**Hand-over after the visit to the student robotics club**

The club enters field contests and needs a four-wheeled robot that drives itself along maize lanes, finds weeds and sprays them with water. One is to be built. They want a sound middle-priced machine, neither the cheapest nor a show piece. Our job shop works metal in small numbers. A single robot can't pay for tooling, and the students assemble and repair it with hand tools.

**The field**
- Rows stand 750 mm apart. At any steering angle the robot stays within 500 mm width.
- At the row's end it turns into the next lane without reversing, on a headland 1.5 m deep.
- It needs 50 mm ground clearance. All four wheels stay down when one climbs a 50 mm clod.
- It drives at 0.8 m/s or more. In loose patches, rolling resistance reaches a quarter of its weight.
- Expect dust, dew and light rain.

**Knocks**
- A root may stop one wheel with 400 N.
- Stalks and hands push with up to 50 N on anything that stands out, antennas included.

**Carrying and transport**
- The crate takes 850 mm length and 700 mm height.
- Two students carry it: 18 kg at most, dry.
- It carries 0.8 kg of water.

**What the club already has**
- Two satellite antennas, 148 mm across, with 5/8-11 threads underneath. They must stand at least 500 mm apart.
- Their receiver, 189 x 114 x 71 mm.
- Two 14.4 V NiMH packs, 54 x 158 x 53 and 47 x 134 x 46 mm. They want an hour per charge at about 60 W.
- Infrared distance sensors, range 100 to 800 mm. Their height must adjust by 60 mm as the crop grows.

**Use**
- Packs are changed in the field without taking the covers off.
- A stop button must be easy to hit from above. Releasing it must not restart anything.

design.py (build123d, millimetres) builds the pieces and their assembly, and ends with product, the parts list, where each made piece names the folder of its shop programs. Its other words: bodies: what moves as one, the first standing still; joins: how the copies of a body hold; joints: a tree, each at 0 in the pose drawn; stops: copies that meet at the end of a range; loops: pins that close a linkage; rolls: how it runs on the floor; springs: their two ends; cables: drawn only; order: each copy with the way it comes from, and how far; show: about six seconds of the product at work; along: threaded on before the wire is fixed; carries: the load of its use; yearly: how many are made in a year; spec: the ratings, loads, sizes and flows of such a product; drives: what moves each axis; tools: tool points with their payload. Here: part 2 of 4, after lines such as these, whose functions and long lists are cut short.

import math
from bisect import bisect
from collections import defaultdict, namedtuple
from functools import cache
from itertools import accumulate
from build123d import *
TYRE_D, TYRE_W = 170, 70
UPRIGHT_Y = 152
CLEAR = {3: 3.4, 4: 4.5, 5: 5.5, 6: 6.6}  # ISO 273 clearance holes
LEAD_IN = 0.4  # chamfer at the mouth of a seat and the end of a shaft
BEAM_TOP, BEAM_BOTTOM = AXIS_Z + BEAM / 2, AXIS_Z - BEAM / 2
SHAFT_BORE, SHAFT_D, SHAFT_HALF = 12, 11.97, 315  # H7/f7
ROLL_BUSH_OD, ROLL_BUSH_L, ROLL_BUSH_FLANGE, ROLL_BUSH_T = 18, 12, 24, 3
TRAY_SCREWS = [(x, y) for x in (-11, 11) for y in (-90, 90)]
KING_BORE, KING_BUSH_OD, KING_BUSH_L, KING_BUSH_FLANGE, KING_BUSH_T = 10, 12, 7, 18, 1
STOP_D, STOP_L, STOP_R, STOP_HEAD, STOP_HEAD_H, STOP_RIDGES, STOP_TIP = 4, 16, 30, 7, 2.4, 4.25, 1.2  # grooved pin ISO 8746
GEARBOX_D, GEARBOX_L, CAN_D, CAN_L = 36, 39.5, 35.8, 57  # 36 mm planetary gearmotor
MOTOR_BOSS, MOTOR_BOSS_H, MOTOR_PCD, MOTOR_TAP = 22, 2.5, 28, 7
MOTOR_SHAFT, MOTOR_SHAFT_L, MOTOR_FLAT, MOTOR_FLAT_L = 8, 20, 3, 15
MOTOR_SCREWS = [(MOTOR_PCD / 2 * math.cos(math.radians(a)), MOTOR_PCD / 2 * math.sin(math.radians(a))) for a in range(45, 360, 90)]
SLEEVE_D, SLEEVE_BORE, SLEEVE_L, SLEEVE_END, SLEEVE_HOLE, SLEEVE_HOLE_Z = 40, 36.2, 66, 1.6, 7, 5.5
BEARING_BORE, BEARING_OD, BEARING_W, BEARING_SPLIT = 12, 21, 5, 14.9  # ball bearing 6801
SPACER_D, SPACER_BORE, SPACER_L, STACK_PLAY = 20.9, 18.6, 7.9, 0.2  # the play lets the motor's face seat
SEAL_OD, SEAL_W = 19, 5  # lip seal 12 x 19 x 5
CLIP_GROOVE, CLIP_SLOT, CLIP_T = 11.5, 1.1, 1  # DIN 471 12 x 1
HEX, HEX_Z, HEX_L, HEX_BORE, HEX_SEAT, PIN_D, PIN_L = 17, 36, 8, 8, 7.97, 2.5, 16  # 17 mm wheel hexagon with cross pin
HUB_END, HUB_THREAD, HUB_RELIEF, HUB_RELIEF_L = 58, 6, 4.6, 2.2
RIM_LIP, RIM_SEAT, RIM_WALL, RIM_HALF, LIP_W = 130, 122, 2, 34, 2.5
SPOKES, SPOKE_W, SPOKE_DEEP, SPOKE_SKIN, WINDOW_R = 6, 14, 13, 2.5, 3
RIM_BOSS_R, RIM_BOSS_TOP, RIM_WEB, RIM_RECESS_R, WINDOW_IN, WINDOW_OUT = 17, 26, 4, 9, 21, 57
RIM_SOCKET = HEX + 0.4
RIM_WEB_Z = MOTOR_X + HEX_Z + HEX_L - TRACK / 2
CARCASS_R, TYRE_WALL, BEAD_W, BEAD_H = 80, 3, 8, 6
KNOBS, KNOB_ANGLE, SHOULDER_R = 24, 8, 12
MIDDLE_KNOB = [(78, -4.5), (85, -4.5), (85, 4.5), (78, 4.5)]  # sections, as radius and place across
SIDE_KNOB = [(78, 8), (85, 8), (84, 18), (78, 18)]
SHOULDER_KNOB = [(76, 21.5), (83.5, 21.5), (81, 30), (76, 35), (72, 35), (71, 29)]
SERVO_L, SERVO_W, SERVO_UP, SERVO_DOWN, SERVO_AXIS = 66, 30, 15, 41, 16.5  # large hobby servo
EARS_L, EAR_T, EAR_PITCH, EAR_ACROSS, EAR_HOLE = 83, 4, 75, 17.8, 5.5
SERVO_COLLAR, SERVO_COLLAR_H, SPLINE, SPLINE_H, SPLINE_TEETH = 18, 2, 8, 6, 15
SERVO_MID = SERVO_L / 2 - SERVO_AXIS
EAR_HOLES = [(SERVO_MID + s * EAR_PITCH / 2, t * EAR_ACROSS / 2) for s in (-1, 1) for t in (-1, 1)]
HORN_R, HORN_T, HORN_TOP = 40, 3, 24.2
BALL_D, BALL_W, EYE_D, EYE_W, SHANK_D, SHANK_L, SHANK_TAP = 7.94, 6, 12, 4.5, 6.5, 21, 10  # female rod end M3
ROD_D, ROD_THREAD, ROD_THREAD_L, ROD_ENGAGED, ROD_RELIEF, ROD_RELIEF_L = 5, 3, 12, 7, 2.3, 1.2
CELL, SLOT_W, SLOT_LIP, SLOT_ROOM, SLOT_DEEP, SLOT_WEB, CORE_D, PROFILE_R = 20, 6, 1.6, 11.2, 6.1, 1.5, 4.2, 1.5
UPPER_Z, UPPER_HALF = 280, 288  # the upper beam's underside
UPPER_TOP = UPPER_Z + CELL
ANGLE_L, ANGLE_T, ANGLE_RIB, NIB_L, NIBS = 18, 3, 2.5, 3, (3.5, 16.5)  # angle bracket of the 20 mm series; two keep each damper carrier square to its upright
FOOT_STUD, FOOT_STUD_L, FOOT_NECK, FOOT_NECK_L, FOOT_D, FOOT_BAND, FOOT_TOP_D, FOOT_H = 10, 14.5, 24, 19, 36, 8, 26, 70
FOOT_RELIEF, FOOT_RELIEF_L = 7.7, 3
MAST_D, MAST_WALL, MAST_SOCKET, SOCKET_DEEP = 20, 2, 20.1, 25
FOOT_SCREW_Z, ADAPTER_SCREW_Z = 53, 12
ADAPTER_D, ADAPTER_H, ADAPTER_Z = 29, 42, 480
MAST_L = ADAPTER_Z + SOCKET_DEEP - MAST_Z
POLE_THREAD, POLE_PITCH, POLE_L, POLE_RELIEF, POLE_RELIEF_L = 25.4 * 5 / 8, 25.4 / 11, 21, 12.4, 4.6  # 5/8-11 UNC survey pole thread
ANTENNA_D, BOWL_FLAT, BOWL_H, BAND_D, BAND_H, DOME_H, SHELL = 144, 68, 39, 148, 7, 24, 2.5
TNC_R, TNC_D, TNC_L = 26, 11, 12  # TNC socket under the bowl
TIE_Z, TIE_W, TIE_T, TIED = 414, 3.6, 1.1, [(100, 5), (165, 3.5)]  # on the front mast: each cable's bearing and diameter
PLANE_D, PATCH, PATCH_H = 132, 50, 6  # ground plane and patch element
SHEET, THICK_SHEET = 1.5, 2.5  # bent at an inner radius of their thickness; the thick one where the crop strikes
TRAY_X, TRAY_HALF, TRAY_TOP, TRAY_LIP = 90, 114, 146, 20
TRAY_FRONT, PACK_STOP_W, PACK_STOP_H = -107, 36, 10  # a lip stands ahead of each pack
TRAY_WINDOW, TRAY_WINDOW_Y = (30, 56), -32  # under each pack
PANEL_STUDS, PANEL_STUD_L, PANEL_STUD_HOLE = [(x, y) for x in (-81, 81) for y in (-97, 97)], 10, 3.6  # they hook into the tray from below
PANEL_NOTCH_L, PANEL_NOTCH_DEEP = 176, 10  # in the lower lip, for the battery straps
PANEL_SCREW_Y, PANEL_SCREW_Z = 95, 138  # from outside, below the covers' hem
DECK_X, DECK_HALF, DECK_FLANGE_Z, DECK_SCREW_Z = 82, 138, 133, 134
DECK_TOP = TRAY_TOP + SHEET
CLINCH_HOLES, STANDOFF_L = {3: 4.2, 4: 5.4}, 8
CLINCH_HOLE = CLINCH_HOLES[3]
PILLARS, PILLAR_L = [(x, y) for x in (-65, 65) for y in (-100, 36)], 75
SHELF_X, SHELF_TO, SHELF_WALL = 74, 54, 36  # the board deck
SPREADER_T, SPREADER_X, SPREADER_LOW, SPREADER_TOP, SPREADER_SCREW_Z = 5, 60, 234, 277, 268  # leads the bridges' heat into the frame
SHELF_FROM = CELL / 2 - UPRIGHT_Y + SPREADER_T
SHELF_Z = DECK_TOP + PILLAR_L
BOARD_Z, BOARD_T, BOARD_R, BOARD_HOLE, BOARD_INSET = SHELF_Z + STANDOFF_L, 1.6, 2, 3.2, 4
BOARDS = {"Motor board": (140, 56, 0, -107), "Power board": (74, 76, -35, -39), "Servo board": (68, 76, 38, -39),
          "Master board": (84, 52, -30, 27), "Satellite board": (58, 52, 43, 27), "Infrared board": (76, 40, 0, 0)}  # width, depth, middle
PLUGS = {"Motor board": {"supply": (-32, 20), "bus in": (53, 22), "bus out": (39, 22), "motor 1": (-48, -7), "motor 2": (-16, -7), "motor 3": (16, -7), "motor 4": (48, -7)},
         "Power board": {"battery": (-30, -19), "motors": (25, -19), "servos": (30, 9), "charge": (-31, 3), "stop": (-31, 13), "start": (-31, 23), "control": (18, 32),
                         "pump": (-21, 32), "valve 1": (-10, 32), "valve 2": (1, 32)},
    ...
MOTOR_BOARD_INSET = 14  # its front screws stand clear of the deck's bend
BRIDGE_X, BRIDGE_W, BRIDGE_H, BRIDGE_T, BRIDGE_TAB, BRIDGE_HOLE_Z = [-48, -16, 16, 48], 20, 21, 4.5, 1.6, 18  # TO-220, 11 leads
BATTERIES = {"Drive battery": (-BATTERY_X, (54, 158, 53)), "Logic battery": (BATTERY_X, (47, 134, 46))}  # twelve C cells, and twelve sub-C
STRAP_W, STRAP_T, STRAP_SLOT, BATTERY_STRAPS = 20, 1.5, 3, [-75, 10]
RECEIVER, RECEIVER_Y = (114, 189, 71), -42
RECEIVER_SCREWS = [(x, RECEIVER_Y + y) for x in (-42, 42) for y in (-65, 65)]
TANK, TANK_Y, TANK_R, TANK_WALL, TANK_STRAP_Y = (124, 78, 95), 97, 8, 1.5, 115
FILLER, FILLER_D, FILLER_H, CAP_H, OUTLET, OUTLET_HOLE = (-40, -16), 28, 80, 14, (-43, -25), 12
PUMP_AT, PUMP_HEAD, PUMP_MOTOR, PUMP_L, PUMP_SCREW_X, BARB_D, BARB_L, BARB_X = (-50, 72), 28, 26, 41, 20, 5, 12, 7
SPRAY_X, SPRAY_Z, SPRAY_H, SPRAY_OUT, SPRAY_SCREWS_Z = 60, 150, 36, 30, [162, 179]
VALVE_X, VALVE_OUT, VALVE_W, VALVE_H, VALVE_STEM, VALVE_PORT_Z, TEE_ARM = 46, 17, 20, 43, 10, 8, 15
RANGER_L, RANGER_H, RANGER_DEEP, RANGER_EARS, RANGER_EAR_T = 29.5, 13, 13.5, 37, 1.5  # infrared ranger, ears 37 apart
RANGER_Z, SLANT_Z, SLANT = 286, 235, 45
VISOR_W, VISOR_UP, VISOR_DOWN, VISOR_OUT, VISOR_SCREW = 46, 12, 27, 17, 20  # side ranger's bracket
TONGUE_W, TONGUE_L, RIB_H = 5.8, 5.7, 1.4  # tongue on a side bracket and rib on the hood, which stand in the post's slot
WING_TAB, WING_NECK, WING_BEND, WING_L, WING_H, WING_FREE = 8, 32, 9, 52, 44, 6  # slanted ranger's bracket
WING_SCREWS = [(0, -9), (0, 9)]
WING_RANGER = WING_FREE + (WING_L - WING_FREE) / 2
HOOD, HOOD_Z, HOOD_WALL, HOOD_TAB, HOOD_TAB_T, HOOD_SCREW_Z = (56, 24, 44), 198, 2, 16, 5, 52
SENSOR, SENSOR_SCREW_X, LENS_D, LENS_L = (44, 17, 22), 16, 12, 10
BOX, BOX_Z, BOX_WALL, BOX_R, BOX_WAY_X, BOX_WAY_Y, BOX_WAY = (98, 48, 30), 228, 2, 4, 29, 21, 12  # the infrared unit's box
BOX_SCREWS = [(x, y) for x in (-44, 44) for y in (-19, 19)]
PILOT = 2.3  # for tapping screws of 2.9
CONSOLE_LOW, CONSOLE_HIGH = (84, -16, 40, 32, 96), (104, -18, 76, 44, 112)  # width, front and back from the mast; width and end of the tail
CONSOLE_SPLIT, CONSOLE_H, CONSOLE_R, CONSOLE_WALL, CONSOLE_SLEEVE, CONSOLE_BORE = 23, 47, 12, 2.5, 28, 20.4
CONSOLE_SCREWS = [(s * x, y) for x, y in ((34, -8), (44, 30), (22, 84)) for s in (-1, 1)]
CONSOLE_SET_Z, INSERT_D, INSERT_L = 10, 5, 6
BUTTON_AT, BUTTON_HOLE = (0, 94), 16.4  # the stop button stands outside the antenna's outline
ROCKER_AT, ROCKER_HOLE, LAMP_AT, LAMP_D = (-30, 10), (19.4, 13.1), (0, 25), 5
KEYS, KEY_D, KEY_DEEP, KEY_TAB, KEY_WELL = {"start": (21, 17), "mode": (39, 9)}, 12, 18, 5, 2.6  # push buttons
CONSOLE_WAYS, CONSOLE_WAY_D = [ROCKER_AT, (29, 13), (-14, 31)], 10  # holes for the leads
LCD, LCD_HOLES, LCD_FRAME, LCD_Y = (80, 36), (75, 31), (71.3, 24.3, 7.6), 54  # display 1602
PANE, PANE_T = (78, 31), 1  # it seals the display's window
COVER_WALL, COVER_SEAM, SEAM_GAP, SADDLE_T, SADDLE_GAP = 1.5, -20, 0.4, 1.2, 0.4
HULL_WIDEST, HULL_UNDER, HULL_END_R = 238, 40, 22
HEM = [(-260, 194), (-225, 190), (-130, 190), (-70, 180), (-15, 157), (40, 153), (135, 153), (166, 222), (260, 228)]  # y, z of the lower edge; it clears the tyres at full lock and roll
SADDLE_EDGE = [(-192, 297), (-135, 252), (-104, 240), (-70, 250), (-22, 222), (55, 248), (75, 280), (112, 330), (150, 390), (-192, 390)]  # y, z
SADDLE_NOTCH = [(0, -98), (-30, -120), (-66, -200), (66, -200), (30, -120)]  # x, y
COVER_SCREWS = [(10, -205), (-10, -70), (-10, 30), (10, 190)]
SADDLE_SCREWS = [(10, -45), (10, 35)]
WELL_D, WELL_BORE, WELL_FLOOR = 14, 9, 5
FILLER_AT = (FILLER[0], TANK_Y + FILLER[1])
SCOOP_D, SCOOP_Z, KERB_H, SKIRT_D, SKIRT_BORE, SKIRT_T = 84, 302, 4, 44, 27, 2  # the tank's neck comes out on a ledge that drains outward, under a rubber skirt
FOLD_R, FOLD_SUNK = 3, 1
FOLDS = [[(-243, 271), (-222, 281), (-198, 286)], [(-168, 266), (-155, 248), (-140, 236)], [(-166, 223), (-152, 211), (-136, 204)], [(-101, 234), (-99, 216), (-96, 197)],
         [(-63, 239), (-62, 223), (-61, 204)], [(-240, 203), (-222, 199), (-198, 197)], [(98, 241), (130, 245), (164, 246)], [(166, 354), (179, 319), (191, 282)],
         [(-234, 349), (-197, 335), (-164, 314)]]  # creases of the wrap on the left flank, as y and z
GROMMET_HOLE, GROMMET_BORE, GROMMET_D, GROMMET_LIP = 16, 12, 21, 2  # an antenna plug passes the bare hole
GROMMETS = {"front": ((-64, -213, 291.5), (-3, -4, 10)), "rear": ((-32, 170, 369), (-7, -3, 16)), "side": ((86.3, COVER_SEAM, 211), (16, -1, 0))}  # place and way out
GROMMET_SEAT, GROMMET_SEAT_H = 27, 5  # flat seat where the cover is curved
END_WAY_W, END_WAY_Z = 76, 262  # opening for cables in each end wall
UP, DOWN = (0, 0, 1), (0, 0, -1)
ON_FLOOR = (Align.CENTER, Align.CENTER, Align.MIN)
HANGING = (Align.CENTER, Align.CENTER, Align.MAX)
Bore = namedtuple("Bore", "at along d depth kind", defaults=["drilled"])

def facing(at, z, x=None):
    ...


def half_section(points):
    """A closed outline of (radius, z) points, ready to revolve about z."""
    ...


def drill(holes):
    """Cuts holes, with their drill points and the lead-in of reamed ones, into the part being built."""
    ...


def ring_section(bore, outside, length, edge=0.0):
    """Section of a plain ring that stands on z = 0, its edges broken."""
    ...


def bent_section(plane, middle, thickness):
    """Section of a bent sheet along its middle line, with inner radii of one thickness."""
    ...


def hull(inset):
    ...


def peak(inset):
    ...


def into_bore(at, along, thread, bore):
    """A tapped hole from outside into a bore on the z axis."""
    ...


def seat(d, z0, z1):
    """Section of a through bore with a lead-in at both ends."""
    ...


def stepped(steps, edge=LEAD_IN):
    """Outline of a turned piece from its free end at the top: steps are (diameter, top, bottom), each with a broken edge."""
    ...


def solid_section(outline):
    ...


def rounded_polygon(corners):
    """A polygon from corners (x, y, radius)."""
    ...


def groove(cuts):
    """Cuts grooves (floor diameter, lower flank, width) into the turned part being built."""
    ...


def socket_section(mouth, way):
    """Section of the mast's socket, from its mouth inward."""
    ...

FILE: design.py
FOOT_LOWER = [(FOOT_STUD / 2 - 1, -FOOT_STUD_L), (FOOT_STUD / 2, 1 - FOOT_STUD_L), (FOOT_STUD / 2, 0), (FOOT_NECK / 2, 0), (FOOT_NECK / 2, FOOT_NECK_L),
              (FOOT_D / 2 - 1, FOOT_NECK_L), (FOOT_D / 2, FOOT_NECK_L + 1), (FOOT_D / 2, FOOT_NECK_L + FOOT_BAND)]
FOOT_UPPER = [(FOOT_TOP_D / 2, FOOT_H), (FOOT_D / 2, FOOT_NECK_L + FOOT_BAND)]
FOOT_GROOVES = [(FOOT_RELIEF, -FOOT_RELIEF_L, FOOT_RELIEF_L)]
FOOT_SCREW_R = FOOT_TOP_D / 2 + (FOOT_D - FOOT_TOP_D) / 2 * (FOOT_H - FOOT_SCREW_Z) / (FOOT_H - FOOT_NECK_L - FOOT_BAND)
FOOT_HOLES = [into_bore((FOOT_SCREW_R + 0.3, 0, FOOT_SCREW_Z), (-1, 0, 0), 4, MAST_SOCKET)]


def make_mast_foot():
    with BuildPart() as foot:
        revolve(solid_section(FOOT_LOWER + FOOT_UPPER[:1]), Axis.Z)
        groove(FOOT_GROOVES)
        revolve(socket_section(FOOT_H, -1), Axis.Z, mode=Mode.SUBTRACT)
        drill(FOOT_HOLES)
    return foot.part


def make_mast():
    with BuildPart() as mast:
        revolve(ring_section(MAST_D - 2 * MAST_WALL, MAST_D, MAST_L), Axis.Z)
    return mast.part


ADAPTER_OUTLINE = [*stepped([(POLE_THREAD, ADAPTER_H + POLE_L, ADAPTER_H)], 1.6), *stepped([(ADAPTER_D, ADAPTER_H, 0)])]
ADAPTER_GROOVES = [(POLE_RELIEF, ADAPTER_H, POLE_RELIEF_L)]
ADAPTER_HOLES = [into_bore((ADAPTER_D / 2, 0, ADAPTER_SCREW_Z), (-1, 0, 0), 4, MAST_SOCKET)]


def make_antenna_adapter():
    with BuildPart() as adapter:
        revolve(solid_section(ADAPTER_OUTLINE), Axis.Z)
        groove(ADAPTER_GROOVES)
        revolve(socket_section(0, 1), Axis.Z, mode=Mode.SUBTRACT)
        drill(ADAPTER_HOLES)
    return adapter.part


# ================================================================ tray and decks, built in the robot's own frame, and boards
def punch(plane, diameter, places, reach):
    """Cuts round holes through a sheet that lies within reach of the plane."""
    with Locations(plane), Locations(*places):
        Cylinder(diameter / 2, 2 * reach, mode=Mode.SUBTRACT)


def strap_slots(plane, places):
    with BuildSketch(plane) as slots:
        with Locations(*places):
            RectangleRounded(STRAP_SLOT, STRAP_W + 0.6, 0.7)
    return slots.sketch


PUMP_SCREWS = [(PUMP_AT[0] + s * PUMP_SCREW_X, PUMP_AT[1]) for s in (-1, 1)]


def make_battery_tray():
    floor, mid, stop = Plane.XY.offset(BEAM_BOTTOM), BEAM_BOTTOM - SHEET / 2, TRAY_FRONT - 1.5 * SHEET
    with BuildPart() as tray:
        for x, _ in BATTERIES.values():
            extrude(bent_section(Plane.YZ.offset(x), [(TRAY_FRONT + 5, mid), (stop, mid), (stop, BEAM_BOTTOM + PACK_STOP_H)], SHEET), PACK_STOP_W / 2, both=True)
        fillet(tray.edges().filter_by(Axis.Y).group_by(Axis.Z)[-1], 3)
        with BuildSketch(floor):
            with Locations((0, TRAY_FRONT)):
                RectangleRounded(2 * (TRAY_X - 2 * SHEET), TRAY_HALF - TRAY_FRONT, 4, align=(Align.CENTER, Align.MIN))
            with Locations(*[(x, TRAY_WINDOW_Y) for x, _ in BATTERIES.values()]):
                RectangleRounded(*TRAY_WINDOW, 6, mode=Mode.SUBTRACT)
        extrude(amount=-SHEET)
        punch(floor, CLINCH_HOLE, TRAY_SCREWS, SHEET)
        punch(floor, PANEL_STUD_HOLE, PANEL_STUDS, SHEET)
        punch(floor, CLEAR[3], PUMP_SCREWS, SHEET)
        places = [(x + s * (size[0] + STRAP_T) / 2, y) for x, size in BATTERIES.values() for s in (-1, 1) for y in BATTERY_STRAPS]
        extrude(strap_slots(floor, places), -SHEET, mode=Mode.SUBTRACT)
    return tray.part


PANEL_SCREWS = [(s * PANEL_SCREW_Y, PANEL_SCREW_Z) for s in (-1, 1)]


def make_side_panel():
    """Its y is the robot's height, and its lip points inward along z."""
    low = BEAM_BOTTOM - 1.5 * SHEET
    with BuildPart() as panel:
        extrude(bent_section(Plane.YZ, [(low, TRAY_LIP), (low, SHEET / 2), (TRAY_TOP, SHEET / 2)], SHEET), TRAY_HALF, both=True)
        with Locations((0, low, TRAY_LIP)):
            Box(PANEL_NOTCH_L, 2 * SHEET, 2 * PANEL_NOTCH_DEEP, mode=Mode.SUBTRACT)
        fillet(panel.edges().filter_by(Axis.Y).group_by(Axis.Z)[-1], 4)
        fillet(panel.edges().filter_by(Axis.Z).group_by(Axis.Y)[-1], 2)
        punch(Plane.XZ.offset(-low), 3, [(y, TRAY_X - x) for x, y in PANEL_STUDS if x > 0], SHEET)
        punch(Plane.XY, CLEAR[3], PANEL_SCREWS, SHEET)
    return panel.part


def make_lower_deck():
    """A leg at each end stands on the main beam against an upright, and a flange along each side takes the panel."""
    top, mid = Plane.XY.offset(DECK_TOP), DECK_TOP - SHEET / 2
    leg, flange = UPRIGHT_Y - CELL / 2 - SHEET / 2, TRAY_X - 1.5 * SHEET
    with BuildPart() as deck:
        extrude(bent_section(Plane.YZ, [(-leg, BEAM_TOP), (-leg, mid), (leg, mid), (leg, BEAM_TOP)], SHEET), CELL, both=True)
        fillet(deck.edges().filter_by(Axis.Y).group_by(Axis.Z)[0], 4)
        extrude(bent_section(Plane.XZ, [(-flange, DECK_FLANGE_Z), (-flange, mid), (flange, mid), (flange, DECK_FLANGE_Z)], SHEET), TRAY_HALF, both=True)
        fillet(deck.edges().filter_by(Axis.X).filter_by_position(Axis.Z, DECK_FLANGE_Z - 0.1, DECK_FLANGE_Z + 0.1), 4)
        with BuildSketch(top):
            RectangleRounded(2 * DECK_X, 2 * DECK_HALF, 8)
        extrude(amount=-SHEET)
        with BuildSketch(top):  # lightening windows
            with Locations((0, RECEIVER_Y)):
                RectangleRounded(RECEIVER[0] - 20, RECEIVER[1] - 80, 10)
            with Locations((0, TANK_Y + 5)):
                RectangleRounded(TANK[0] - 60, TANK[1] - 40, 10)
        extrude(amount=-SHEET, mode=Mode.SUBTRACT)
        punch(Plane.XZ, CLINCH_HOLES[4], [(s * CELL / 2, DECK_SCREW_Z) for s in (-1, 1)], UPRIGHT_Y)
        punch(Plane.YZ, CLINCH_HOLE, PANEL_SCREWS, TRAY_X)
        punch(top, CLEAR[4], PILLARS + RECEIVER_SCREWS, SHEET)
        punch(top, OUTLET_HOLE, [(OUTLET[0], TANK_Y + OUTLET[1])], SHEET)
        extrude(strap_slots(top, [(s * (TANK[0] + STRAP_T) / 2, TANK_STRAP_Y) for s in (-1, 1)]), -SHEET, mode=Mode.SUBTRACT)
    return deck.part


DECK_BOARDS = [name for name in BOARDS if name != "Infrared board"]


def board_holes(name):
    width, depth = BOARDS[name][:2]
    front = MOTOR_BOARD_INSET if name == "Motor board" else BOARD_INSET
    return [(s * (width / 2 - BOARD_INSET), y) for s in (-1, 1) for y in (front - depth / 2, depth / 2 - BOARD_INSET)]


STANDOFFS = [(BOARDS[name][2] + x, BOARDS[name][3] + y) for name in DECK_BOARDS for x, y in board_holes(name)]
BRIDGE_Y, BRIDGE_Z = SHELF_FROM + SHEET, BOARD_Z + BOARD_T
BRIDGE_SCREWS = [(x, BRIDGE_Z + BRIDGE_HOLE_Z) for x in BRIDGE_X]


def make_board_deck():
    floor, mid = Plane.XY.offset(SHELF_Z), SHELF_Z + SHEET / 2
    with BuildPart() as deck:
        extrude(bent_section(Plane.YZ, [(SHELF_TO, mid), (SHELF_FROM + SHEET / 2, mid), (SHELF_FROM + SHEET / 2, SHELF_Z + SHELF_WALL)], SHEET), SHELF_X, both=True)
        fillet(deck.edges().filter_by(Axis.Y).group_by(Axis.Z)[-1] + deck.edges().filter_by(Axis.Z).group_by(Axis.Y)[-1], 4)
        punch(floor, CLEAR[4], PILLARS, SHEET)
        punch(floor, CLINCH_HOLE, STANDOFFS, SHEET)
        punch(Plane.XZ.offset(-SHELF_FROM), CLEAR[3], BRIDGE_SCREWS, SHEET)
    return deck.part


SPREADER_OUTLINE = [(SPREADER_X, SPREADER_LOW, 3), (SPREADER_X, SHELF_Z + SHELF_WALL, 3), (CELL, SHELF_Z + SHELF_WALL, 5), (CELL, SPREADER_TOP, 3)]
SPREADER_OUTLINE += [(-x, y, r) for x, y, r in reversed(SPREADER_OUTLINE)]
SPREADER_SCREWS = [(s * CELL / 2, SPREADER_SCREW_Z) for s in (-1, 1)]
SPREADER_HOLES = [*[Bore((x, z, SPREADER_T), DOWN, 3, SPREADER_T + 1, "tapped") for x, z in BRIDGE_SCREWS],
                  *[Bore((x, z, SPREADER_T), DOWN, CLEAR[4], SPREADER_T + 1) for x, z in SPREADER_SCREWS]]


def make_heat_spreader(holes=SPREADER_HOLES):
    """It lies in heat paste between the board deck's wall and the front upright. Its y is the robot's height."""
    with BuildPart() as plate:
        extrude(rounded_polygon(SPREADER_OUTLINE), SPREADER_T)
        drill(holes)
    return plate.part


def bare_board(name):
    with BuildPart() as board:
        with BuildSketch():
            RectangleRounded(*BOARDS[name][:2], BOARD_R)
            with Locations(*board_holes(name)):
                Circle(BOARD_HOLE / 2, mode=Mode.SUBTRACT)
        extrude(amount=BOARD_T)
    return board.part


def make_master_board():
    return bare_board("Master board")


def make_motor_board():
    return bare_board("Motor board")


def make_servo_board():
    return bare_board("Servo board")


def make_infrared_board():
    return bare_board("Infrared board")


def make_satellite_board():
    return bare_board("Satellite board")


def make_power_board():
    return bare_board("Power board")


# ================================================================ sensor mounts
RANGER_SCREWS = [(s * RANGER_EARS / 2, 0) for s in (-1, 1)]


def make_side_bracket():
    top, tongue = VISOR_UP - SHEET / 2, -VISOR_DOWN - 1.5 * SHEET
    with BuildPart() as bracket:
        extrude(bent_section(Plane.YZ, [(-VISOR_DOWN, SHEET / 2), (top, SHEET / 2), (top, VISOR_OUT)], SHEET), VISOR_W / 2, both=True)
        fillet(bracket.edges().filter_by(Axis.Z).group_by(Axis.Y)[0], 10)
        fillet(bracket.edges().filter_by(Axis.Y).group_by(Axis.Z)[-1], 2)
        extrude(bent_section(Plane.YZ, [(-VISOR_DOWN + 1, SHEET / 2), (tongue, SHEET / 2), (tongue, -TONGUE_L)], SHEET), TONGUE_W / 2, both=True)
        punch(Plane.XY, CLEAR[3], RANGER_SCREWS, SHEET)
        punch(Plane.XY, CLEAR[4], [(0, -VISOR_SCREW)], SHEET)
    return bracket.part


WING = Location((WING_BEND, 0, THICK_SHEET / 2), (0, -SLANT, 0))  # the middle of the slanted web, from the bend outward


def make_slant_bracket():
    lip = (WING_H - THICK_SHEET) / 2
    set_back = 1.5 * THICK_SHEET * math.tan(math.radians(SLANT / 2))
    with BuildSketch(Plane.YZ.offset(WING_BEND - set_back)) as strip:
        Rectangle(WING_NECK, THICK_SHEET, align=(Align.CENTER, Align.MIN))
    with BuildPart() as channel:
        extrude(bent_section(Plane.YZ.offset(WING_FREE), [(-lip, VISOR_OUT - 1), (-lip, 0), (lip, 0), (lip, VISOR_OUT - 1)], THICK_SHEET), WING_L - WING_FREE, dir=(1, 0, 0))
        fillet(channel.edges().filter_by(Axis.Y).group_by(Axis.Z)[-1], 4)
        with Locations((set_back, 0, 0)):
            Box(WING_FREE - set_back, WING_NECK, THICK_SHEET, align=(Align.MIN, Align.CENTER, Align.CENTER))
        punch(Plane.XY, CLEAR[3], [(WING_RANGER + x, y) for x, y in RANGER_SCREWS], THICK_SHEET)
    with BuildPart() as bracket:
        extrude(strip.sketch, set_back - WING_BEND - WING_TAB)
        fillet(bracket.edges().filter_by(Axis.Z).group_by(Axis.X)[0], 4)
        revolve(strip.sketch, Axis((WING_BEND - set_back, 0, 2 * THICK_SHEET), (0, -1, 0)), SLANT)
        with Locations(WING):
            add(channel.part)
        punch(Plane.XY, CLEAR[4], WING_SCREWS, THICK_SHEET)
    return bracket.part


def make_sensor_hood():
    width, depth, height = HOOD
    with BuildPart() as hood:
        Box(width, depth, height, align=(Align.CENTER, Align.MAX, Align.MIN))
        fillet(hood.edges().group_by(Axis.Y)[0] - hood.edges().group_by(Axis.Z)[0], 2)
        with Locations((0, -HOOD_WALL, 0)):
            Box(width - 2 * HOOD_WALL, depth - 2 * HOOD_WALL, height - HOOD_WALL, align=(Align.CENTER, Align.MAX, Align.MIN), mode=Mode.SUBTRACT)
        with BuildSketch(Plane.XZ):
            with Locations((0, height)):
                RectangleRounded(CELL, 2 * HOOD_TAB, 6)
                Rectangle(CELL, HOOD_TAB, align=(Align.CENTER, Align.MAX), mode=Mode.SUBTRACT)
        extrude(amount=HOOD_TAB_T)
        Box(TONGUE_W - 0.1, RIB_H, height, align=(Align.CENTER, Align.MIN, Align.MIN))
        punch(Plane.XZ, CLEAR[4], [(0, HOOD_SCREW_Z)], HOOD_TAB_T)
        punch(Plane.XY.offset(height), CLEAR[3], [(s * SENSOR_SCREW_X, -depth / 2) for s in (-1, 1)], HOOD_WALL)
        punch(Plane.YZ.offset(-width / 2), SLEEVE_HOLE, [(-depth / 2, height - 7)], HOOD_WALL)
    return hood.part


BOX_HANGER = UPPER_TOP - BOX_Z
PLATE_OUTLINE = [(BOX[0] / 2, -BOX[1] / 2, BOX_R), (BOX[0] / 2, BOX[1] / 2, BOX_R), (CELL, BOX[1] / 2, 2), (CELL, BOX_HANGER - 1, 2)]
PLATE_OUTLINE += [(-x, y, r) for x, y, r in reversed(PLATE_OUTLINE)]


def make_box_plate():
    with BuildPart() as plate:
        extrude(rounded_polygon(PLATE_OUTLINE), THICK_SHEET)
        punch(Plane.XY, CLEAR[5], [(s * CELL / 2, BOX_HANGER - CELL / 2) for s in (-1, 1)], THICK_SHEET)
        punch(Plane.XY, CLINCH_HOLE, board_holes("Infrared board"), THICK_SHEET)
        punch(Plane.XY, CLEAR[3], BOX_SCREWS, THICK_SHEET)
    return plate.part


def make_infrared_box():
    width, height, depth = BOX
    with BuildPart() as box:
        with BuildSketch():
            RectangleRounded(width, height, BOX_R)
        extrude(amount=-depth)
        fillet(box.edges().group_by(Axis.Z)[0], 2)
        with BuildSketch():
            RectangleRounded(width - 2 * BOX_WALL, height - 2 * BOX_WALL, BOX_R - BOX_WALL)
            with Locations(*BOX_SCREWS):
                RectangleRounded(8, 8, 2, mode=Mode.SUBTRACT)
        extrude(amount=BOX_WALL - depth, mode=Mode.SUBTRACT)
        with Locations(*BOX_SCREWS):
            Cylinder(PILOT / 2, 10, align=HANGING, mode=Mode.SUBTRACT)
        with BuildSketch(Plane.XZ.offset(height / 2)):  # the rangers' leads come in from below, where water also runs out
            with GridLocations(2 * BOX_WAY_X, 0, 2, 1):
                SlotCenterToCenter(2 * BOX_WAY_Y, BOX_WAY, rotation=90)
        extrude(amount=-BOX_WALL, mode=Mode.SUBTRACT)
        punch(Plane.XY.offset(-depth), BOX_WAY, [PLUGS["Infrared board"]["bus in"]], BOX_WALL)
    return box.part


def make_spray_bar():
    with BuildPart() as bar:
        extrude(bent_section(Plane.YZ, [(-SHEET / 2, SPRAY_Z + SPRAY_H), (-SHEET / 2, SPRAY_Z + SHEET / 2), (-SPRAY_OUT, SPRAY_Z + SHEET / 2)], SHEET), SPRAY_X, both=True)
        fillet(bar.edges().filter_by(Axis.Y).group_by(Axis.Z)[-1] + bar.edges().filter_by(Axis.Z).group_by(Axis.Y)[0], 4)
        punch(Plane.XZ, CLEAR[4], [(0, z) for z in SPRAY_SCREWS_Z], SHEET)
        punch(Plane.XY.offset(SPRAY_Z), VALVE_STEM + 0.5, [(s * VALVE_X, -VALVE_OUT) for s in (-1, 1)], SHEET)
    return bar.part


# ================================================================ console
def console_outline(size, z, inset=0.0):
    width, front, back, tail, end = size
    half = [(width / 2, front, CONSOLE_R), (width / 2, back, CONSOLE_R), (tail / 2, end, CONSOLE_R)]
    with BuildSketch(Plane.XY.offset(z)) as outline:
        add(rounded_polygon(half + [(-x, y, r) for x, y, r in reversed(half)]))
        if inset:
            offset(amount=-inset)
    return outline.sketch


CONSOLE_HOLES = [Bore((0, CONSOLE_HIGH[1], CONSOLE_SET_Z), (0, 1, 0), INSERT_D, -CONSOLE_HIGH[1] - CONSOLE_BORE / 4)]  # for the set screw's insert
CONSOLE_ROOF = CONSOLE_H - CONSOLE_WALL


def make_console_base():
    with BuildPart() as room:
        loft([console_outline(CONSOLE_LOW, CONSOLE_WALL, CONSOLE_WALL), console_outline(CONSOLE_HIGH, CONSOLE_SPLIT, CONSOLE_WALL + 0.5)])
        Cylinder(CONSOLE_SLEEVE / 2, CONSOLE_SPLIT, align=ON_FLOOR, mode=Mode.SUBTRACT)
        Box(12, CELL, CONSOLE_SPLIT - 6, align=(Align.CENTER, Align.MAX, Align.MIN), mode=Mode.SUBTRACT)  # boss for the set screw
        Box(CONSOLE_WALL, BUTTON_AT[1] - 16, CONSOLE_SPLIT - 6, align=(Align.CENTER, Align.MIN, Align.MIN), mode=Mode.SUBTRACT)  # rib under the tail
        with Locations(*CONSOLE_SCREWS):
            Cylinder(3.5, CONSOLE_SPLIT, align=ON_FLOOR, mode=Mode.SUBTRACT)
    with BuildPart() as base:
        loft([console_outline(CONSOLE_LOW, 0), console_outline(CONSOLE_HIGH, CONSOLE_SPLIT)])
        add(room.part, mode=Mode.SUBTRACT)
        with Locations(*[(x, y, CONSOLE_SPLIT) for x, y in CONSOLE_SCREWS]):
            Cylinder(3.5, CONSOLE_ROOF - CONSOLE_SPLIT, align=ON_FLOOR)
        with Locations(*[(x, y, CONSOLE_ROOF) for x, y in CONSOLE_SCREWS]):
            Cylinder(PILOT / 2, 10, align=HANGING, mode=Mode.SUBTRACT)
        revolve(seat(CONSOLE_BORE, 0, CONSOLE_SPLIT), Axis.Z, mode=Mode.SUBTRACT)
        punch(Plane.XY, CONSOLE_WAY_D, CONSOLE_WAYS, CONSOLE_WALL)
        drill(CONSOLE_HOLES)
    return base.part


LCD_Z = CONSOLE_H - PANE_T - 0.3 - LCD_FRAME[2]
LCD_SCREWS = [(s * LCD_HOLES[0] / 2, LCD_Y + t * LCD_HOLES[1] / 2) for s in (-1, 1) for t in (-1, 1)]


def make_console_lid():
    with BuildPart() as lid:
        extrude(console_outline(CONSOLE_HIGH, CONSOLE_SPLIT), CONSOLE_H - CONSOLE_SPLIT)
        fillet(lid.edges().group_by(Axis.Z)[-1], 3)
        extrude(console_outline(CONSOLE_HIGH, CONSOLE_SPLIT, CONSOLE_WALL), CONSOLE_ROOF - CONSOLE_SPLIT, mode=Mode.SUBTRACT)
        with Locations(*[(x, y, LCD_Z) for x, y in LCD_SCREWS]):
            Cylinder(2.75, CONSOLE_ROOF - LCD_Z, align=ON_FLOOR)
            Cylinder(0.85, 5.6, align=ON_FLOOR, mode=Mode.SUBTRACT)
        with BuildSketch(Plane.XY.offset(CONSOLE_H)):
            Circle(CONSOLE_BORE / 2 + 0.2)
            for at, d in [(BUTTON_AT, BUTTON_HOLE), (LAMP_AT, LAMP_D + 0.3), *[(p, KEY_D + 0.4) for p in KEYS.values()], *[(p, CLEAR[3]) for p in CONSOLE_SCREWS]]:
                with Locations(at):
                    Circle(d / 2)
            with Locations(ROCKER_AT):
                Rectangle(*ROCKER_HOLE)
            with Locations((0, LCD_Y)):
                Rectangle(LCD_FRAME[0] + 0.6, LCD_FRAME[1] + 0.6)
        extrude(amount=-CONSOLE_WALL, mode=Mode.SUBTRACT)
        with BuildSketch(Plane.XY.offset(CONSOLE_H)):
            with Locations((0, LCD_Y)):
                RectangleRounded(PANE[0] + 0.6, PANE[1] + 0.6, 2.3)
        extrude(amount=-PANE_T, mode=Mode.SUBTRACT)
    return lid.part


def make_display_pane():
    with BuildPart() as pane:
        with BuildSketch():
            RectangleRounded(*PANE, 2)
        extrude(amount=PANE_T)
    return pane.part


# ================================================================ wheels
def make_rim():
    seat, lip, inside = RIM_SEAT / 2, RIM_LIP / 2, RIM_SEAT / 2 - RIM_WALL
    socket_z, face = RIM_WEB_Z - HEX_L + 0.5, RIM_HALF - 1
    with BuildPart() as rim:
        with BuildSketch(Plane.XZ):  # the dished face
            with BuildLine():
                Polyline((inside, face), (inside, face - SPOKE_DEEP), (RIM_BOSS_R, RIM_BOSS_TOP - SPOKE_DEEP), (RIM_BOSS_R - 2, socket_z), (0, socket_z), (0, RIM_WEB_Z + RIM_WEB),
                         (RIM_RECESS_R, RIM_WEB_Z + RIM_WEB), (RIM_RECESS_R + 2, RIM_BOSS_TOP), (RIM_BOSS_R, RIM_BOSS_TOP))
                ThreePointArc((RIM_BOSS_R, RIM_BOSS_TOP), ((RIM_BOSS_R + inside) / 2, (RIM_BOSS_TOP + face) / 2 + 1.5), (inside, face))
            make_face()
        revolve(axis=Axis.Z)
        with BuildSketch() as windows:
            Circle(WINDOW_OUT)
            Circle(WINDOW_IN, mode=Mode.SUBTRACT)
            with PolarLocations(seat / 2, SPOKES):
                Rectangle(seat, SPOKE_W, mode=Mode.SUBTRACT)
            fillet(windows.vertices(), WINDOW_R)
        extrude(amount=RIM_HALF, mode=Mode.SUBTRACT)
        with BuildSketch():  # the spokes are channels, open behind
            with PolarLocations((WINDOW_IN + WINDOW_OUT) / 2, SPOKES):
                RectangleRounded(WINDOW_OUT - WINDOW_IN, SPOKE_W - 2 * SPOKE_SKIN, 2)
        extrude(amount=RIM_BOSS_TOP - 2, mode=Mode.SUBTRACT)
        half = [(seat, RIM_HALF - LIP_W), (lip, RIM_HALF - LIP_W), (lip, RIM_HALF - 0.8), (lip - 0.8, RIM_HALF), (inside + 1, RIM_HALF), (inside, face)]
        revolve(half_section(half + [(r, -z) for r, z in reversed(half)]), Axis.Z)
        with BuildSketch():
            RegularPolygon(RIM_SOCKET / 2, 6, major_radius=False, rotation=30)
        extrude(amount=RIM_WEB_Z, mode=Mode.SUBTRACT)
        Hole(CLEAR[HUB_THREAD] / 2)
    return rim.part


def tyre_section(crown, half, bead_half, shoulder):
    """A tyre's section from bead to bead, filled."""
    seat = RIM_SEAT / 2
    side = [(seat, bead_half), (seat + BEAD_H - 1.5, bead_half), (seat + BEAD_H, half), (crown, half)]
    with BuildSketch(Plane.XZ) as section:
        Polygon(*[(r, -z) for r, z in side], *reversed(side), align=None)
        fillet(section.vertices().group_by(Axis.X)[-1], shoulder)
    return section.sketch


def tyre_room():
    half = TYRE_W / 2 - 2 - TYRE_WALL
    return tyre_section(CARCASS_R - TYRE_WALL, half, RIM_HALF - LIP_W - BEAD_W, SHOULDER_R - TYRE_WALL)


def make_tyre():
    rows = [(MIDDLE_KNOB, 1, 0), (SIDE_KNOB, 1, 0.5), (SIDE_KNOB, -1, 0.5), (SHOULDER_KNOB, 1, 0), (SHOULDER_KNOB, -1, 0)]
    knobs = [(Solid.revolve(half_section([(r, side * z) for r, z in points]).face(), KNOB_ANGLE, Axis.Z), share) for points, side, share in rows]
    with BuildPart() as tyre:
        revolve(tyre_section(CARCASS_R, TYRE_W / 2 - 2, RIM_HALF - LIP_W, SHOULDER_R), Axis.Z)
        add([knob.rotate(Axis.Z, 360 / KNOBS * (k + share)) for knob, share in knobs for k in range(KNOBS)], clean=False)
        revolve(tyre_room(), Axis.Z, clean=False, mode=Mode.SUBTRACT)
    return tyre.part


def make_tyre_foam():
    with BuildPart() as foam:
        revolve(tyre_room(), Axis.Z)
    return foam.part


# ================================================================ antenna, bought as a sealed unit
def bowl_section(inset):
    with BuildSketch(Plane.XZ) as section:
        with BuildLine():
            edge, flat = ANTENNA_D / 2 - inset, BOWL_FLAT / 2
            Polyline((flat, inset), (0, inset), (0, BOWL_H), (edge, BOWL_H))
            Spline((flat, inset), (edge - 12, 13 + 0.6 * inset), (edge, BOWL_H), tangents=[(1, 0.1), (0.1, 1)])
        make_face()
    return section.sketch


def dome_section(inset):
    with BuildSketch(Plane.XZ) as section:
        with BuildLine():
            edge, top = ANTENNA_D / 2 - inset, DOME_H - inset
            Polyline((edge, 0), (0, 0), (0, top))
            Spline((edge, 0), (edge - 20, top - 8), (0, top), tangents=[(-0.5, 1), (-1, 0)])
        make_face()
    return section.sketch


def make_antenna_bowl():
    with BuildPart() as bowl:
        revolve(bowl_section(0), Axis.Z)
        revolve(bowl_section(SHELL), Axis.Z, mode=Mode.SUBTRACT)
        Cylinder(ADAPTER_D / 2, POLE_L + 6, align=ON_FLOOR)
        Cylinder(POLE_THREAD / 2, POLE_L + 2, align=ON_FLOOR, mode=Mode.SUBTRACT)
        with Locations((TNC_R, 0, 0)):
            Cylinder(TNC_D / 2, 4 * SHELL, mode=Mode.SUBTRACT)
    return bowl.part


def make_antenna_band():
    with BuildPart() as band:
        revolve(ring_section(PLANE_D, BAND_D, BAND_H, 1), Axis.Z)
    return band.part


def make_antenna_dome():
    with BuildPart() as dome:
        revolve(dome_section(0), Axis.Z)
        revolve(dome_section(SHELL), Axis.Z, mode=Mode.SUBTRACT)
    return dome.part


def make_antenna_element():  # ground plane, patch above it and amplifier can below
    with BuildPart() as element:
        Cylinder(PLANE_D / 2, BOARD_T, align=ON_FLOOR)
        Box(PATCH, PATCH, BOARD_T + PATCH_H, align=ON_FLOOR)
        Box(PATCH, PATCH / 2, PATCH_H, align=HANGING)
    return element.part

def make_antenna_socket():
    with BuildPart() as socket:
        revolve(half_section([(0, SHELL), (TNC_D / 2, SHELL), (TNC_D / 2, 0), (7, 0), (7, -TNC_L), (4, -TNC_L), (4, -2 * TNC_L), (0, -2 * TNC_L)]), Axis.Z)
    return socket.part


# ================================================================ covers, built in the robot's own frame
def wells(places, diameter, start, height, mode=Mode.ADD):
    """Round screw wells that stand on the upper beam."""
    with Locations(*[(x, y, UPPER_TOP + start) for x, y in places]):
        Cylinder(diameter / 2, height, align=ON_FLOOR, mode=mode)


def fold(way):
    """A crease that rises out of the wrap and dies away again, along a way (y, z) on its left flank."""
    line, points = Edge.make_spline([(TRAY_X + 10, y, z) for y, z in way]), []
    for k in range(7):
        hits = [hit for body in (hull(0), peak(0)) for hit in body.find_intersection_points(Axis(line @ (k / 6), (-1, 0, 0)))]
        at, normal = max(hits, key=lambda hit: hit[0].X)
        points.append(at - normal * FOLD_SUNK)
    spine = Edge.make_spline(points)
    radii = [0.4 + (FOLD_R - 0.4) * math.sin(k * math.pi / 6) for k in range(7)]
    planes = [Plane(spine @ (k / 6), x_dir=(spine % (k / 6)).cross(Vector(1, 0, 0)).cross(spine % (k / 6)) * -1, z_dir=spine % (k / 6)) for k in range(7)]
    return Solid.make_loft([Wire.make_circle(r, plane) for r, plane in zip(radii, planes)])


def scoop(diameter, floor, height=100, mode=Mode.SUBTRACT):
    wells([FILLER_AT], diameter, floor - UPPER_TOP, height, mode)


@cache
def wrap():
    """The dark wrap in one piece, before it is split at its seam."""
    with BuildPart() as room:
        add(hull(COVER_WALL))
        add(peak(COVER_WALL))
        wells(COVER_SCREWS, WELL_D, 0, 100, Mode.SUBTRACT)
        scoop(SCOOP_D + 2 * COVER_WALL, SCOOP_Z - COVER_WALL)
    with BuildPart() as shell:
        add(hull(0))
        add(peak(0))
        add([fold(way) for way in FOLDS])
        add(room.part, mode=Mode.SUBTRACT)
        with BuildSketch(Plane.YZ):
            Polygon(*reversed(HEM), (HEM[0][0], 0), (HEM[-1][0], 0), align=None)
        extrude(amount=TRAY_X + 10, both=True, mode=Mode.SUBTRACT)
        Box(2 * CELL + 2, 2 * UPPER_HALF, UPPER_TOP, align=ON_FLOOR, mode=Mode.SUBTRACT)  # the upper beam passes both end walls
        Box(END_WAY_W, 2 * UPPER_HALF, END_WAY_Z, align=ON_FLOOR, mode=Mode.SUBTRACT)
        wells(COVER_SCREWS, WELL_BORE, WELL_FLOOR, 100, Mode.SUBTRACT)
        wells(COVER_SCREWS, CLEAR[4], -1, WELL_FLOOR + 2, Mode.SUBTRACT)
        wells(SADDLE_SCREWS, WELL_D + 1, 0, 100, Mode.SUBTRACT)
        scoop(SCOOP_D, SCOOP_Z)
        scoop(FILLER_D + 2 + 2 * COVER_WALL, SCOOP_Z, KERB_H, Mode.ADD)
        scoop(FILLER_D + 2, UPPER_TOP)
        with Locations(facing(*GROMMETS["front"]), facing(*GROMMETS["rear"])):
            Cylinder(GROMMET_SEAT / 2, GROMMET_SEAT_H, align=HANGING)
            with Locations((0, 0, -COVER_WALL)):
                Cylinder(GROMMET_D / 2 + 1, GROMMET_SEAT_H, align=HANGING, mode=Mode.SUBTRACT)
        with Locations(*[facing(*place) for place in GROMMETS.values()]):
            Cylinder(GROMMET_HOLE / 2, 2 * GROMMET_SEAT_H, mode=Mode.SUBTRACT)
    return shell.part


def make_front_cover():
    with BuildPart() as cover:
        add(wrap())
        split(bisect_by=Plane((0, COVER_SEAM - SEAM_GAP / 2, 0), z_dir=(0, -1, 0)))
    return cover.part


def make_rear_cover():
    with BuildPart() as cover:
        add(wrap())
        split(bisect_by=Plane((0, COVER_SEAM + SEAM_GAP / 2, 0), z_dir=(0, 1, 0)))
    return cover.part


def make_saddle_sheet():
    with BuildPart() as room:
        add(hull(-SADDLE_GAP))
        wells(SADDLE_SCREWS, WELL_D, 0, 100, Mode.SUBTRACT)
    with BuildPart() as sheet:
        add(hull(-SADDLE_GAP - SADDLE_T))
        add(room.part, mode=Mode.SUBTRACT)
        with BuildSketch(Plane.YZ):
            Polygon(*SADDLE_EDGE, align=None)
        extrude(amount=TRAY_X + 10, both=True, mode=Mode.INTERSECT)
        with BuildSketch():
            Polygon(*SADDLE_NOTCH, align=None)
        extrude(amount=ADAPTER_Z, mode=Mode.SUBTRACT)
        scoop(SCOOP_D + 2 * COVER_WALL, HULL_WIDEST, 200)
        wells(SADDLE_SCREWS, WELL_BORE, WELL_FLOOR, 100, Mode.SUBTRACT)
        wells(SADDLE_SCREWS, CLEAR[4], -1, WELL_FLOOR + 2, Mode.SUBTRACT)
    return sheet.part


# ================================================================ standard parts
HEADS = {"ISO4762": {3: (5.5, 3, 2.5), 4: (7, 4, 3), 5: (8.5, 5, 4)}, "ISO7380": {3: (5.7, 1.65, 2), 4: (7.6, 2.2, 2.5), 5: (9.5, 2.75, 3), 6: (10.5, 3.3, 4)}}  # head, its height, key
NUTS = {3: (5.5, 2.4, 4), 6: (10, 5.2, 7)}  # across flats, hexagon's height, height with the nylon ring
WASHERS = {3: (3.2, 7, 0.5), 4: (4.3, 9, 0.8), 6: (6.4, 12, 1.6)}
CLINCH_NUTS = {3: (6.3, 1.5), 4: (7.9, 2)}  # across, and high above the sheet
HEAVY_WASHER = (5.3, 15, 2)  # DIN 7349 M5, which bridges a profile's slot


def key_socket(z, key):
    with BuildSketch(Plane.XY.offset(z)) as socket:
        RegularPolygon(key / 2, 6, major_radius=False)
    return socket.sketch


def shank(d, length):
    return [(0, -length), (0.39 * d, -length), (d / 2, 0.11 * d - length), (d / 2, 0)]


def make_cap_screw(d, length):
    head, high, key = HEADS["ISO4762"][d]
    with BuildPart() as screw:
        revolve(half_section([*shank(d, length), (head / 2, 0), (head / 2, 0.9 * high), (0.45 * head, high), (0, high)]), Axis.Z)
        extrude(key_socket(high, key), -0.55 * high, mode=Mode.SUBTRACT)
    return screw.part


def make_button_screw(d, length):
    head, high, key = HEADS["ISO7380"][d]
    with BuildPart() as screw:
        with BuildSketch(Plane.XZ):
            with BuildLine():
                Polyline((0.21 * head, high), (0, high), *shank(d, length), (head / 2, 0), (head / 2, 0.15 * high))
                RadiusArc((0.21 * head, high), (head / 2, 0.15 * high), 0.6 * head)
            make_face()
        revolve(axis=Axis.Z)
        extrude(key_socket(high, key), -0.6 * high, mode=Mode.SUBTRACT)
    return screw.part


def make_set_screw(d, length):
    with BuildPart() as screw:
        revolve(half_section([*shank(d, length), (0, 0)]), Axis.Z)
        extrude(key_socket(0, d / 2), -d / 2, mode=Mode.SUBTRACT)
    return screw.part


def make_tapping_screw(d, length):
    with BuildPart() as screw:
        revolve(half_section([(0, -length), (0.1 * d, -length), (d / 2, 0.8 * d - length), (d / 2, 0), (0.95 * d, 0), (0.95 * d, 0.48 * d), (0.62 * d, 0.83 * d), (0, 0.83 * d)]), Axis.Z)
        with Locations((0, 0, 0.83 * d)), PolarLocations(0, 2, angular_range=180):
            Box(d, 0.22 * d, d, mode=Mode.SUBTRACT)
    return screw.part


def make_nut(d, locking=False):
    flats, high, with_ring = NUTS[d]
    with BuildPart() as nut:
        extrude(key_socket(0, flats), high)
        if locking:
            Cylinder(0.46 * flats, with_ring, align=ON_FLOOR)
        Hole(d / 2)
    return nut.part


def make_washer(d):
    with BuildPart() as washer:
        revolve(ring_section(*WASHERS[d]), Axis.Z)
    return washer.part


def make_heavy_washer():
    with BuildPart() as washer:
        revolve(ring_section(*HEAVY_WASHER), Axis.Z)
    return washer.part


def make_dowel(d, length):
    with BuildPart() as pin:
        Cylinder(d / 2, length, align=ON_FLOOR)
        chamfer(pin.edges().filter_by(GeomType.CIRCLE), d / 10)
    return pin.part


def make_stop_pin():
    with BuildPart() as pin:
        with BuildSketch():
            Circle(STOP_D / 2)
            for side in (-17, 17):  # a ridge stands up on both sides of each groove
                with PolarLocations(STOP_RIDGES / 2 - 0.07 * STOP_D, 3, start_angle=side - 90):
                    Circle(0.07 * STOP_D)
            with PolarLocations(STOP_D / 2, 3, start_angle=-90):
                Rectangle(0.2 * STOP_D, 0.2 * STOP_D, rotation=45, mode=Mode.SUBTRACT)
        extrude(amount=STOP_TIP - STOP_L)
        with Locations((0, 0, STOP_TIP / 2 - STOP_L)):
            Cone(0.38 * STOP_D, 0.49 * STOP_D, STOP_TIP)
        with BuildSketch(Plane.XZ):
            with BuildLine():
                TangentArc((0, STOP_HEAD_H), (STOP_HEAD / 2, 0), tangent=(1, 0))
                Polyline((STOP_HEAD / 2, 0), (0, 0), (0, STOP_HEAD_H))
            make_face()
        revolve(axis=Axis.Z)
    return pin.part


def make_grommet():
    with BuildPart() as grommet:
        for z in (0, -COVER_WALL - GROMMET_LIP):
            revolve(Pos(0, 0, z) * ring_section(GROMMET_BORE, GROMMET_D, GROMMET_LIP), Axis.Z)
        fillet(grommet.edges().filter_by(GeomType.CIRCLE).group_by(SortBy.RADIUS)[-1], 0.4 * GROMMET_LIP)
        revolve(Pos(0, 0, -COVER_WALL) * ring_section(GROMMET_BORE, GROMMET_HOLE, COVER_WALL), Axis.Z)
    return grommet.part


def tied_at(bearing, d):
    return tuple(Vector(MAST_D / 2 + d / 2, 0).rotate(Axis.Z, bearing))[:2]


def make_cable_tie():
    with BuildSketch() as bundle:
        Circle(MAST_D / 2)
        for bearing, d in TIED:
            with Locations(tied_at(bearing, d)):
                Circle(d / 2)
        make_hull()
    with BuildPart() as tie:
        extrude(offset(bundle.sketch, TIE_T), TIE_W / 2, both=True)
        with PolarLocations(MAST_D / 2 + 2, 1, 225):
            Box(4, 5, TIE_W + 2)  # its head
        extrude(bundle.sketch, TIE_W, both=True, mode=Mode.SUBTRACT)
    return tie.part


def make_slot_nut():  # hammer nut for slot 6; two corners are round, so that it turns one way, and its spring keeps it where it is put
    with BuildPart() as nut:
        for across, high in ((10, -3.1), (5.8, 1.3)):
            with BuildSketch() as plan:
                Rectangle(5.8, across)
                fillet([v for v in plan.vertices() if v.X * v.Y > 0], 2.6)
            extrude(amount=high)
        with BuildSketch(Plane.YZ):
            Polygon((-4, -3.1), (4, -3.1), (5, -2.1), (5, 2), (-5, 2), (-5, -2.1), align=None)
        extrude(amount=3, both=True, mode=Mode.INTERSECT)
        Hole(2)
        revolve(Pos(0, 0, SLOT_LIP - SLOT_DEEP) * ring_section(4.6, 5.4, SLOT_DEEP - SLOT_LIP - 3.1), Axis.Z)
    return nut.part


def make_angle_bracket():  # two nibs stand in the slot along its x; those of the other leg are broken off, as for any crossing
    with BuildPart() as bracket:
        with BuildSketch():
            Polygon((0, 0), (ANGLE_L, 0), (ANGLE_L, ANGLE_T), (ANGLE_T, ANGLE_L), (0, ANGLE_L), align=None)
        extrude(amount=ANGLE_L / 2, both=True)
        with Locations((ANGLE_T, ANGLE_T, 0)):
            Box(ANGLE_L, ANGLE_L, ANGLE_L - 2 * ANGLE_RIB, align=(Align.MIN, Align.MIN, Align.CENTER), mode=Mode.SUBTRACT)
        with Locations(*[(x, 0) for x in NIBS]):
            Box(NIB_L, RIB_H, TONGUE_W, align=(Align.CENTER, Align.MAX, Align.CENTER))
        for leg in (Plane.XZ, Plane.YZ):
            punch(leg, CLEAR[4], [(CELL / 2, 0)], ANGLE_T)
    return bracket.part


def make_clinch_nut(d):
    hole, (outside, high) = CLINCH_HOLES[d], CLINCH_NUTS[d]
    with BuildPart() as nut:
        revolve(half_section([(d / 2, -0.9), (hole / 2, -0.9), (hole / 2, 0), (outside / 2, 0), (outside / 2, high), (d / 2, high)]), Axis.Z)
    return nut.part


def make_panel_stud():
    with BuildPart() as stud:
        Cylinder(1.5, PANEL_STUD_L, align=ON_FLOOR)
        chamfer(stud.edges().sort_by(Axis.Z)[-1], 0.35)
    return stud.part


def make_insert():
    with BuildPart() as insert:
        revolve(Pos(0, 0, -INSERT_L) * ring_section(4, INSERT_D, INSERT_L), Axis.Z)
    return insert.part


def make_standoff():
    with BuildPart() as standoff:
        revolve(ring_section(3, CLINCH_HOLE, STANDOFF_L), Axis.Z)
    return standoff.part


def make_pillar():
    with BuildPart() as pillar:
        extrude(key_socket(0, 7), PILLAR_L)
        with Locations((0, 0, 0), (0, 0, PILLAR_L)):
            Cylinder(2, 20, mode=Mode.SUBTRACT)
    return pillar.part


def flanged_bush(bore, outside, length, flange, thick):
    a, b, end = bore / 2, outside / 2, thick - length
    with BuildPart() as bush:
        revolve(half_section([(a, end), (b - LEAD_IN, end), (b, end + LEAD_IN), (b, 0), (flange / 2, 0), (flange / 2, thick), (a + 0.3, thick), (a, thick - 0.3)]), Axis.Z)
    return bush.part


def make_roll_bush():
    return flanged_bush(SHAFT_BORE, ROLL_BUSH_OD, ROLL_BUSH_L, ROLL_BUSH_FLANGE, ROLL_BUSH_T)


def make_kingpin_bush():
    return flanged_bush(KING_BORE, KING_BUSH_OD, KING_BUSH_L, KING_BUSH_FLANGE, KING_BUSH_T)


def make_bearing_inner():
    with BuildPart() as ring:
        revolve(ring_section(BEARING_BORE, BEARING_SPLIT, BEARING_W), Axis.Z)
    return ring.part


def make_bearing_outer():  # with its balls and seals
    with BuildPart() as ring:
        revolve(ring_section(BEARING_SPLIT + 0.2, BEARING_OD, BEARING_W), Axis.Z)
        with Locations((0, 0, 0), (0, 0, BEARING_W)):
            Cylinder(SPACER_BORE / 2 - 0.2, 0.6, mode=Mode.SUBTRACT)
    return ring.part


def make_lip_seal():
    a, b = BEARING_BORE / 2, SEAL_OD / 2
    with BuildPart() as seal:
        revolve(half_section([(b, 0.4), (b - 0.3, 0), (b - 0.9, 0), (b - 0.9, SEAL_W - 1.2), (a + 1.6, SEAL_W - 1.2), (a + 1.8, 0.6), (a + 0.8, 0.6), (a, 1.4), (a, 1.7), (a + 0.8, SEAL_W), (b, SEAL_W)]), Axis.Z)
    return seal.part


def make_circlip():
    inner = CLIP_GROOVE / 2
    with BuildPart() as ring:
        with BuildSketch():
            with Locations((0, 0.36)):
                Circle(inner + 1.44)
            with Locations((-3.35, -0.6 * inner), (3.35, -0.6 * inner)):
                Rectangle(3.4, inner + 3.3, align=(Align.CENTER, Align.MAX))
            Circle(inner + 3.3, mode=Mode.INTERSECT)
            Circle(inner, mode=Mode.SUBTRACT)
            Rectangle(3.3, 2 * inner, align=(Align.CENTER, Align.MAX), mode=Mode.SUBTRACT)
            with Locations((-3.35, -6.5), (3.35, -6.5)):
                Circle(0.85, mode=Mode.SUBTRACT)
        extrude(amount=CLIP_T)
    return ring.part


# ================================================================ bought units
def make_gearbox():
    with BuildPart() as box:
        Cylinder(GEARBOX_D / 2, GEARBOX_L, align=HANGING)
        chamfer(box.edges().filter_by(GeomType.CIRCLE), 0.4)
        groove([(GEARBOX_D - 0.8, -MOTOR_TAP - 1, 0.5), (GEARBOX_D - 0.8, 2 - GEARBOX_L, 0.5)])  # joints of front cover, ring gear and motor flange
        Cylinder(MOTOR_BOSS / 2, MOTOR_BOSS_H, align=ON_FLOOR)
        with Locations(*MOTOR_SCREWS):
            Cylinder(1.5, MOTOR_TAP, align=HANGING, mode=Mode.SUBTRACT)
        Cylinder(MOTOR_SHAFT / 2 + 0.1, 2 * MOTOR_TAP, mode=Mode.SUBTRACT)
    return box.part


def make_motor_can():
    end = -GEARBOX_L - CAN_L
    with BuildPart() as motor:
        with Locations((0, 0, end)):
            Cylinder(CAN_D / 2, CAN_L, align=ON_FLOOR)
        fillet(motor.edges().group_by(Axis.Z)[0], 1)
        with Locations((0, 0, end)):
            Cylinder(5.7, 2, align=HANGING)  # rear bearing
            with GridLocations(0.66 * CAN_D, 0, 2, 1):
                Box(0.5, 3.2, 6, align=HANGING)  # terminals
    return motor.part


def make_motor_shaft():
    with BuildPart() as shaft:
        revolve(solid_section(stepped([(MOTOR_SHAFT, MOTOR_SHAFT_L, -MOTOR_TAP)])), Axis.Z)
        with Locations((MOTOR_FLAT, 0, MOTOR_SHAFT_L)):
            Box(MOTOR_SHAFT, MOTOR_SHAFT, MOTOR_FLAT_L, align=(Align.MIN, Align.CENTER, Align.MAX), mode=Mode.SUBTRACT)
    return shaft.part


def make_servo_case():
    with BuildPart() as case:
        with BuildSketch(Plane.XY.offset(-SERVO_DOWN)):
            with Locations((-SERVO_MID, 0)):
                RectangleRounded(SERVO_L, SERVO_W, 1.5)
        extrude(amount=SERVO_UP + SERVO_DOWN)
        with BuildSketch(Plane.XY.offset(7), Plane.XY.offset(-27)):  # seams between lid, middle and floor
            with Locations((-SERVO_MID, 0)):
                Rectangle(SERVO_L + 1, SERVO_W + 1)
                RectangleRounded(SERVO_L - 0.5, SERVO_W - 0.5, 1.25, mode=Mode.SUBTRACT)
        extrude(amount=0.3, mode=Mode.SUBTRACT)
        with BuildSketch():
            with Locations((-SERVO_MID, 0)):
                RectangleRounded(EARS_L, SERVO_W, 2.4)
            with Locations(*[(-x, y) for x, y in EAR_HOLES]):
                Circle(EAR_HOLE / 2, mode=Mode.SUBTRACT)
        extrude(amount=EAR_T)
        with BuildSketch(Plane.XY.offset(SERVO_UP)):
            Circle(SERVO_COLLAR / 2)
            with Locations((-11, 0)):
                Circle(7)
            Circle(SPLINE / 2 + 0.2, mode=Mode.SUBTRACT)
        extrude(amount=SERVO_COLLAR_H)
    return case.part


SPLINE_TOP = SERVO_UP + SERVO_COLLAR_H + SPLINE_H


def make_servo_output():
    with BuildPart() as output:
        with Locations((0, 0, SPLINE_TOP)):
            Cylinder(SPLINE / 2, SPLINE_TOP - SERVO_UP, align=HANGING)
            with PolarLocations(SPLINE / 2, SPLINE_TEETH):
                Box(0.8, 0.7, SPLINE_H - 0.4, align=HANGING, mode=Mode.SUBTRACT)
    return output.part


def make_servo_horn():  # with its screw
    with BuildPart() as horn:
        with Locations((0, 0, HORN_TOP)):
            Cylinder(6, HORN_TOP - SERVO_UP - SERVO_COLLAR_H - 0.5, align=HANGING)
            Cylinder(3.6, 2, align=ON_FLOOR)
        with BuildSketch(Plane.XY.offset(HORN_TOP)):
            Polygon((5.5, 0), (4.5, HORN_R), (-4.5, HORN_R), (-5.5, 0), align=None)
            with Locations((0, HORN_R)):
                Circle(4.5)
            with Locations((0, HORN_R), (0, HORN_R - 8), (0, HORN_R - 16)):
                Circle(1.55, mode=Mode.SUBTRACT)
        extrude(amount=-HORN_T)
        Cylinder(SPLINE / 2, SPLINE_TOP, align=ON_FLOOR, mode=Mode.SUBTRACT)
    return horn.part


def make_rod_end():
    with BuildPart() as end:
        Cylinder(EYE_D / 2, EYE_W)
        fillet(end.edges().filter_by(GeomType.CIRCLE), 0.6)
        with Locations(Location((SHANK_L, 0, 0), (0, -90, 0))):
            Cylinder(EYE_W / 2 - 0.3, SHANK_L - 5, align=ON_FLOOR)
            Cylinder(SHANK_D / 2 - 0.5, SHANK_TAP + 3, align=ON_FLOOR)
            Cylinder(ROD_THREAD / 2, SHANK_TAP, align=ON_FLOOR, mode=Mode.SUBTRACT)
        Sphere(BALL_D / 2 + 0.03, mode=Mode.SUBTRACT)
    return end.part


def make_ball(d, width, bore):
    with BuildPart() as ball:
        Sphere(d / 2)
        Box(d + 1, d + 1, width, mode=Mode.INTERSECT)
        Hole(bore / 2)
    return ball.part
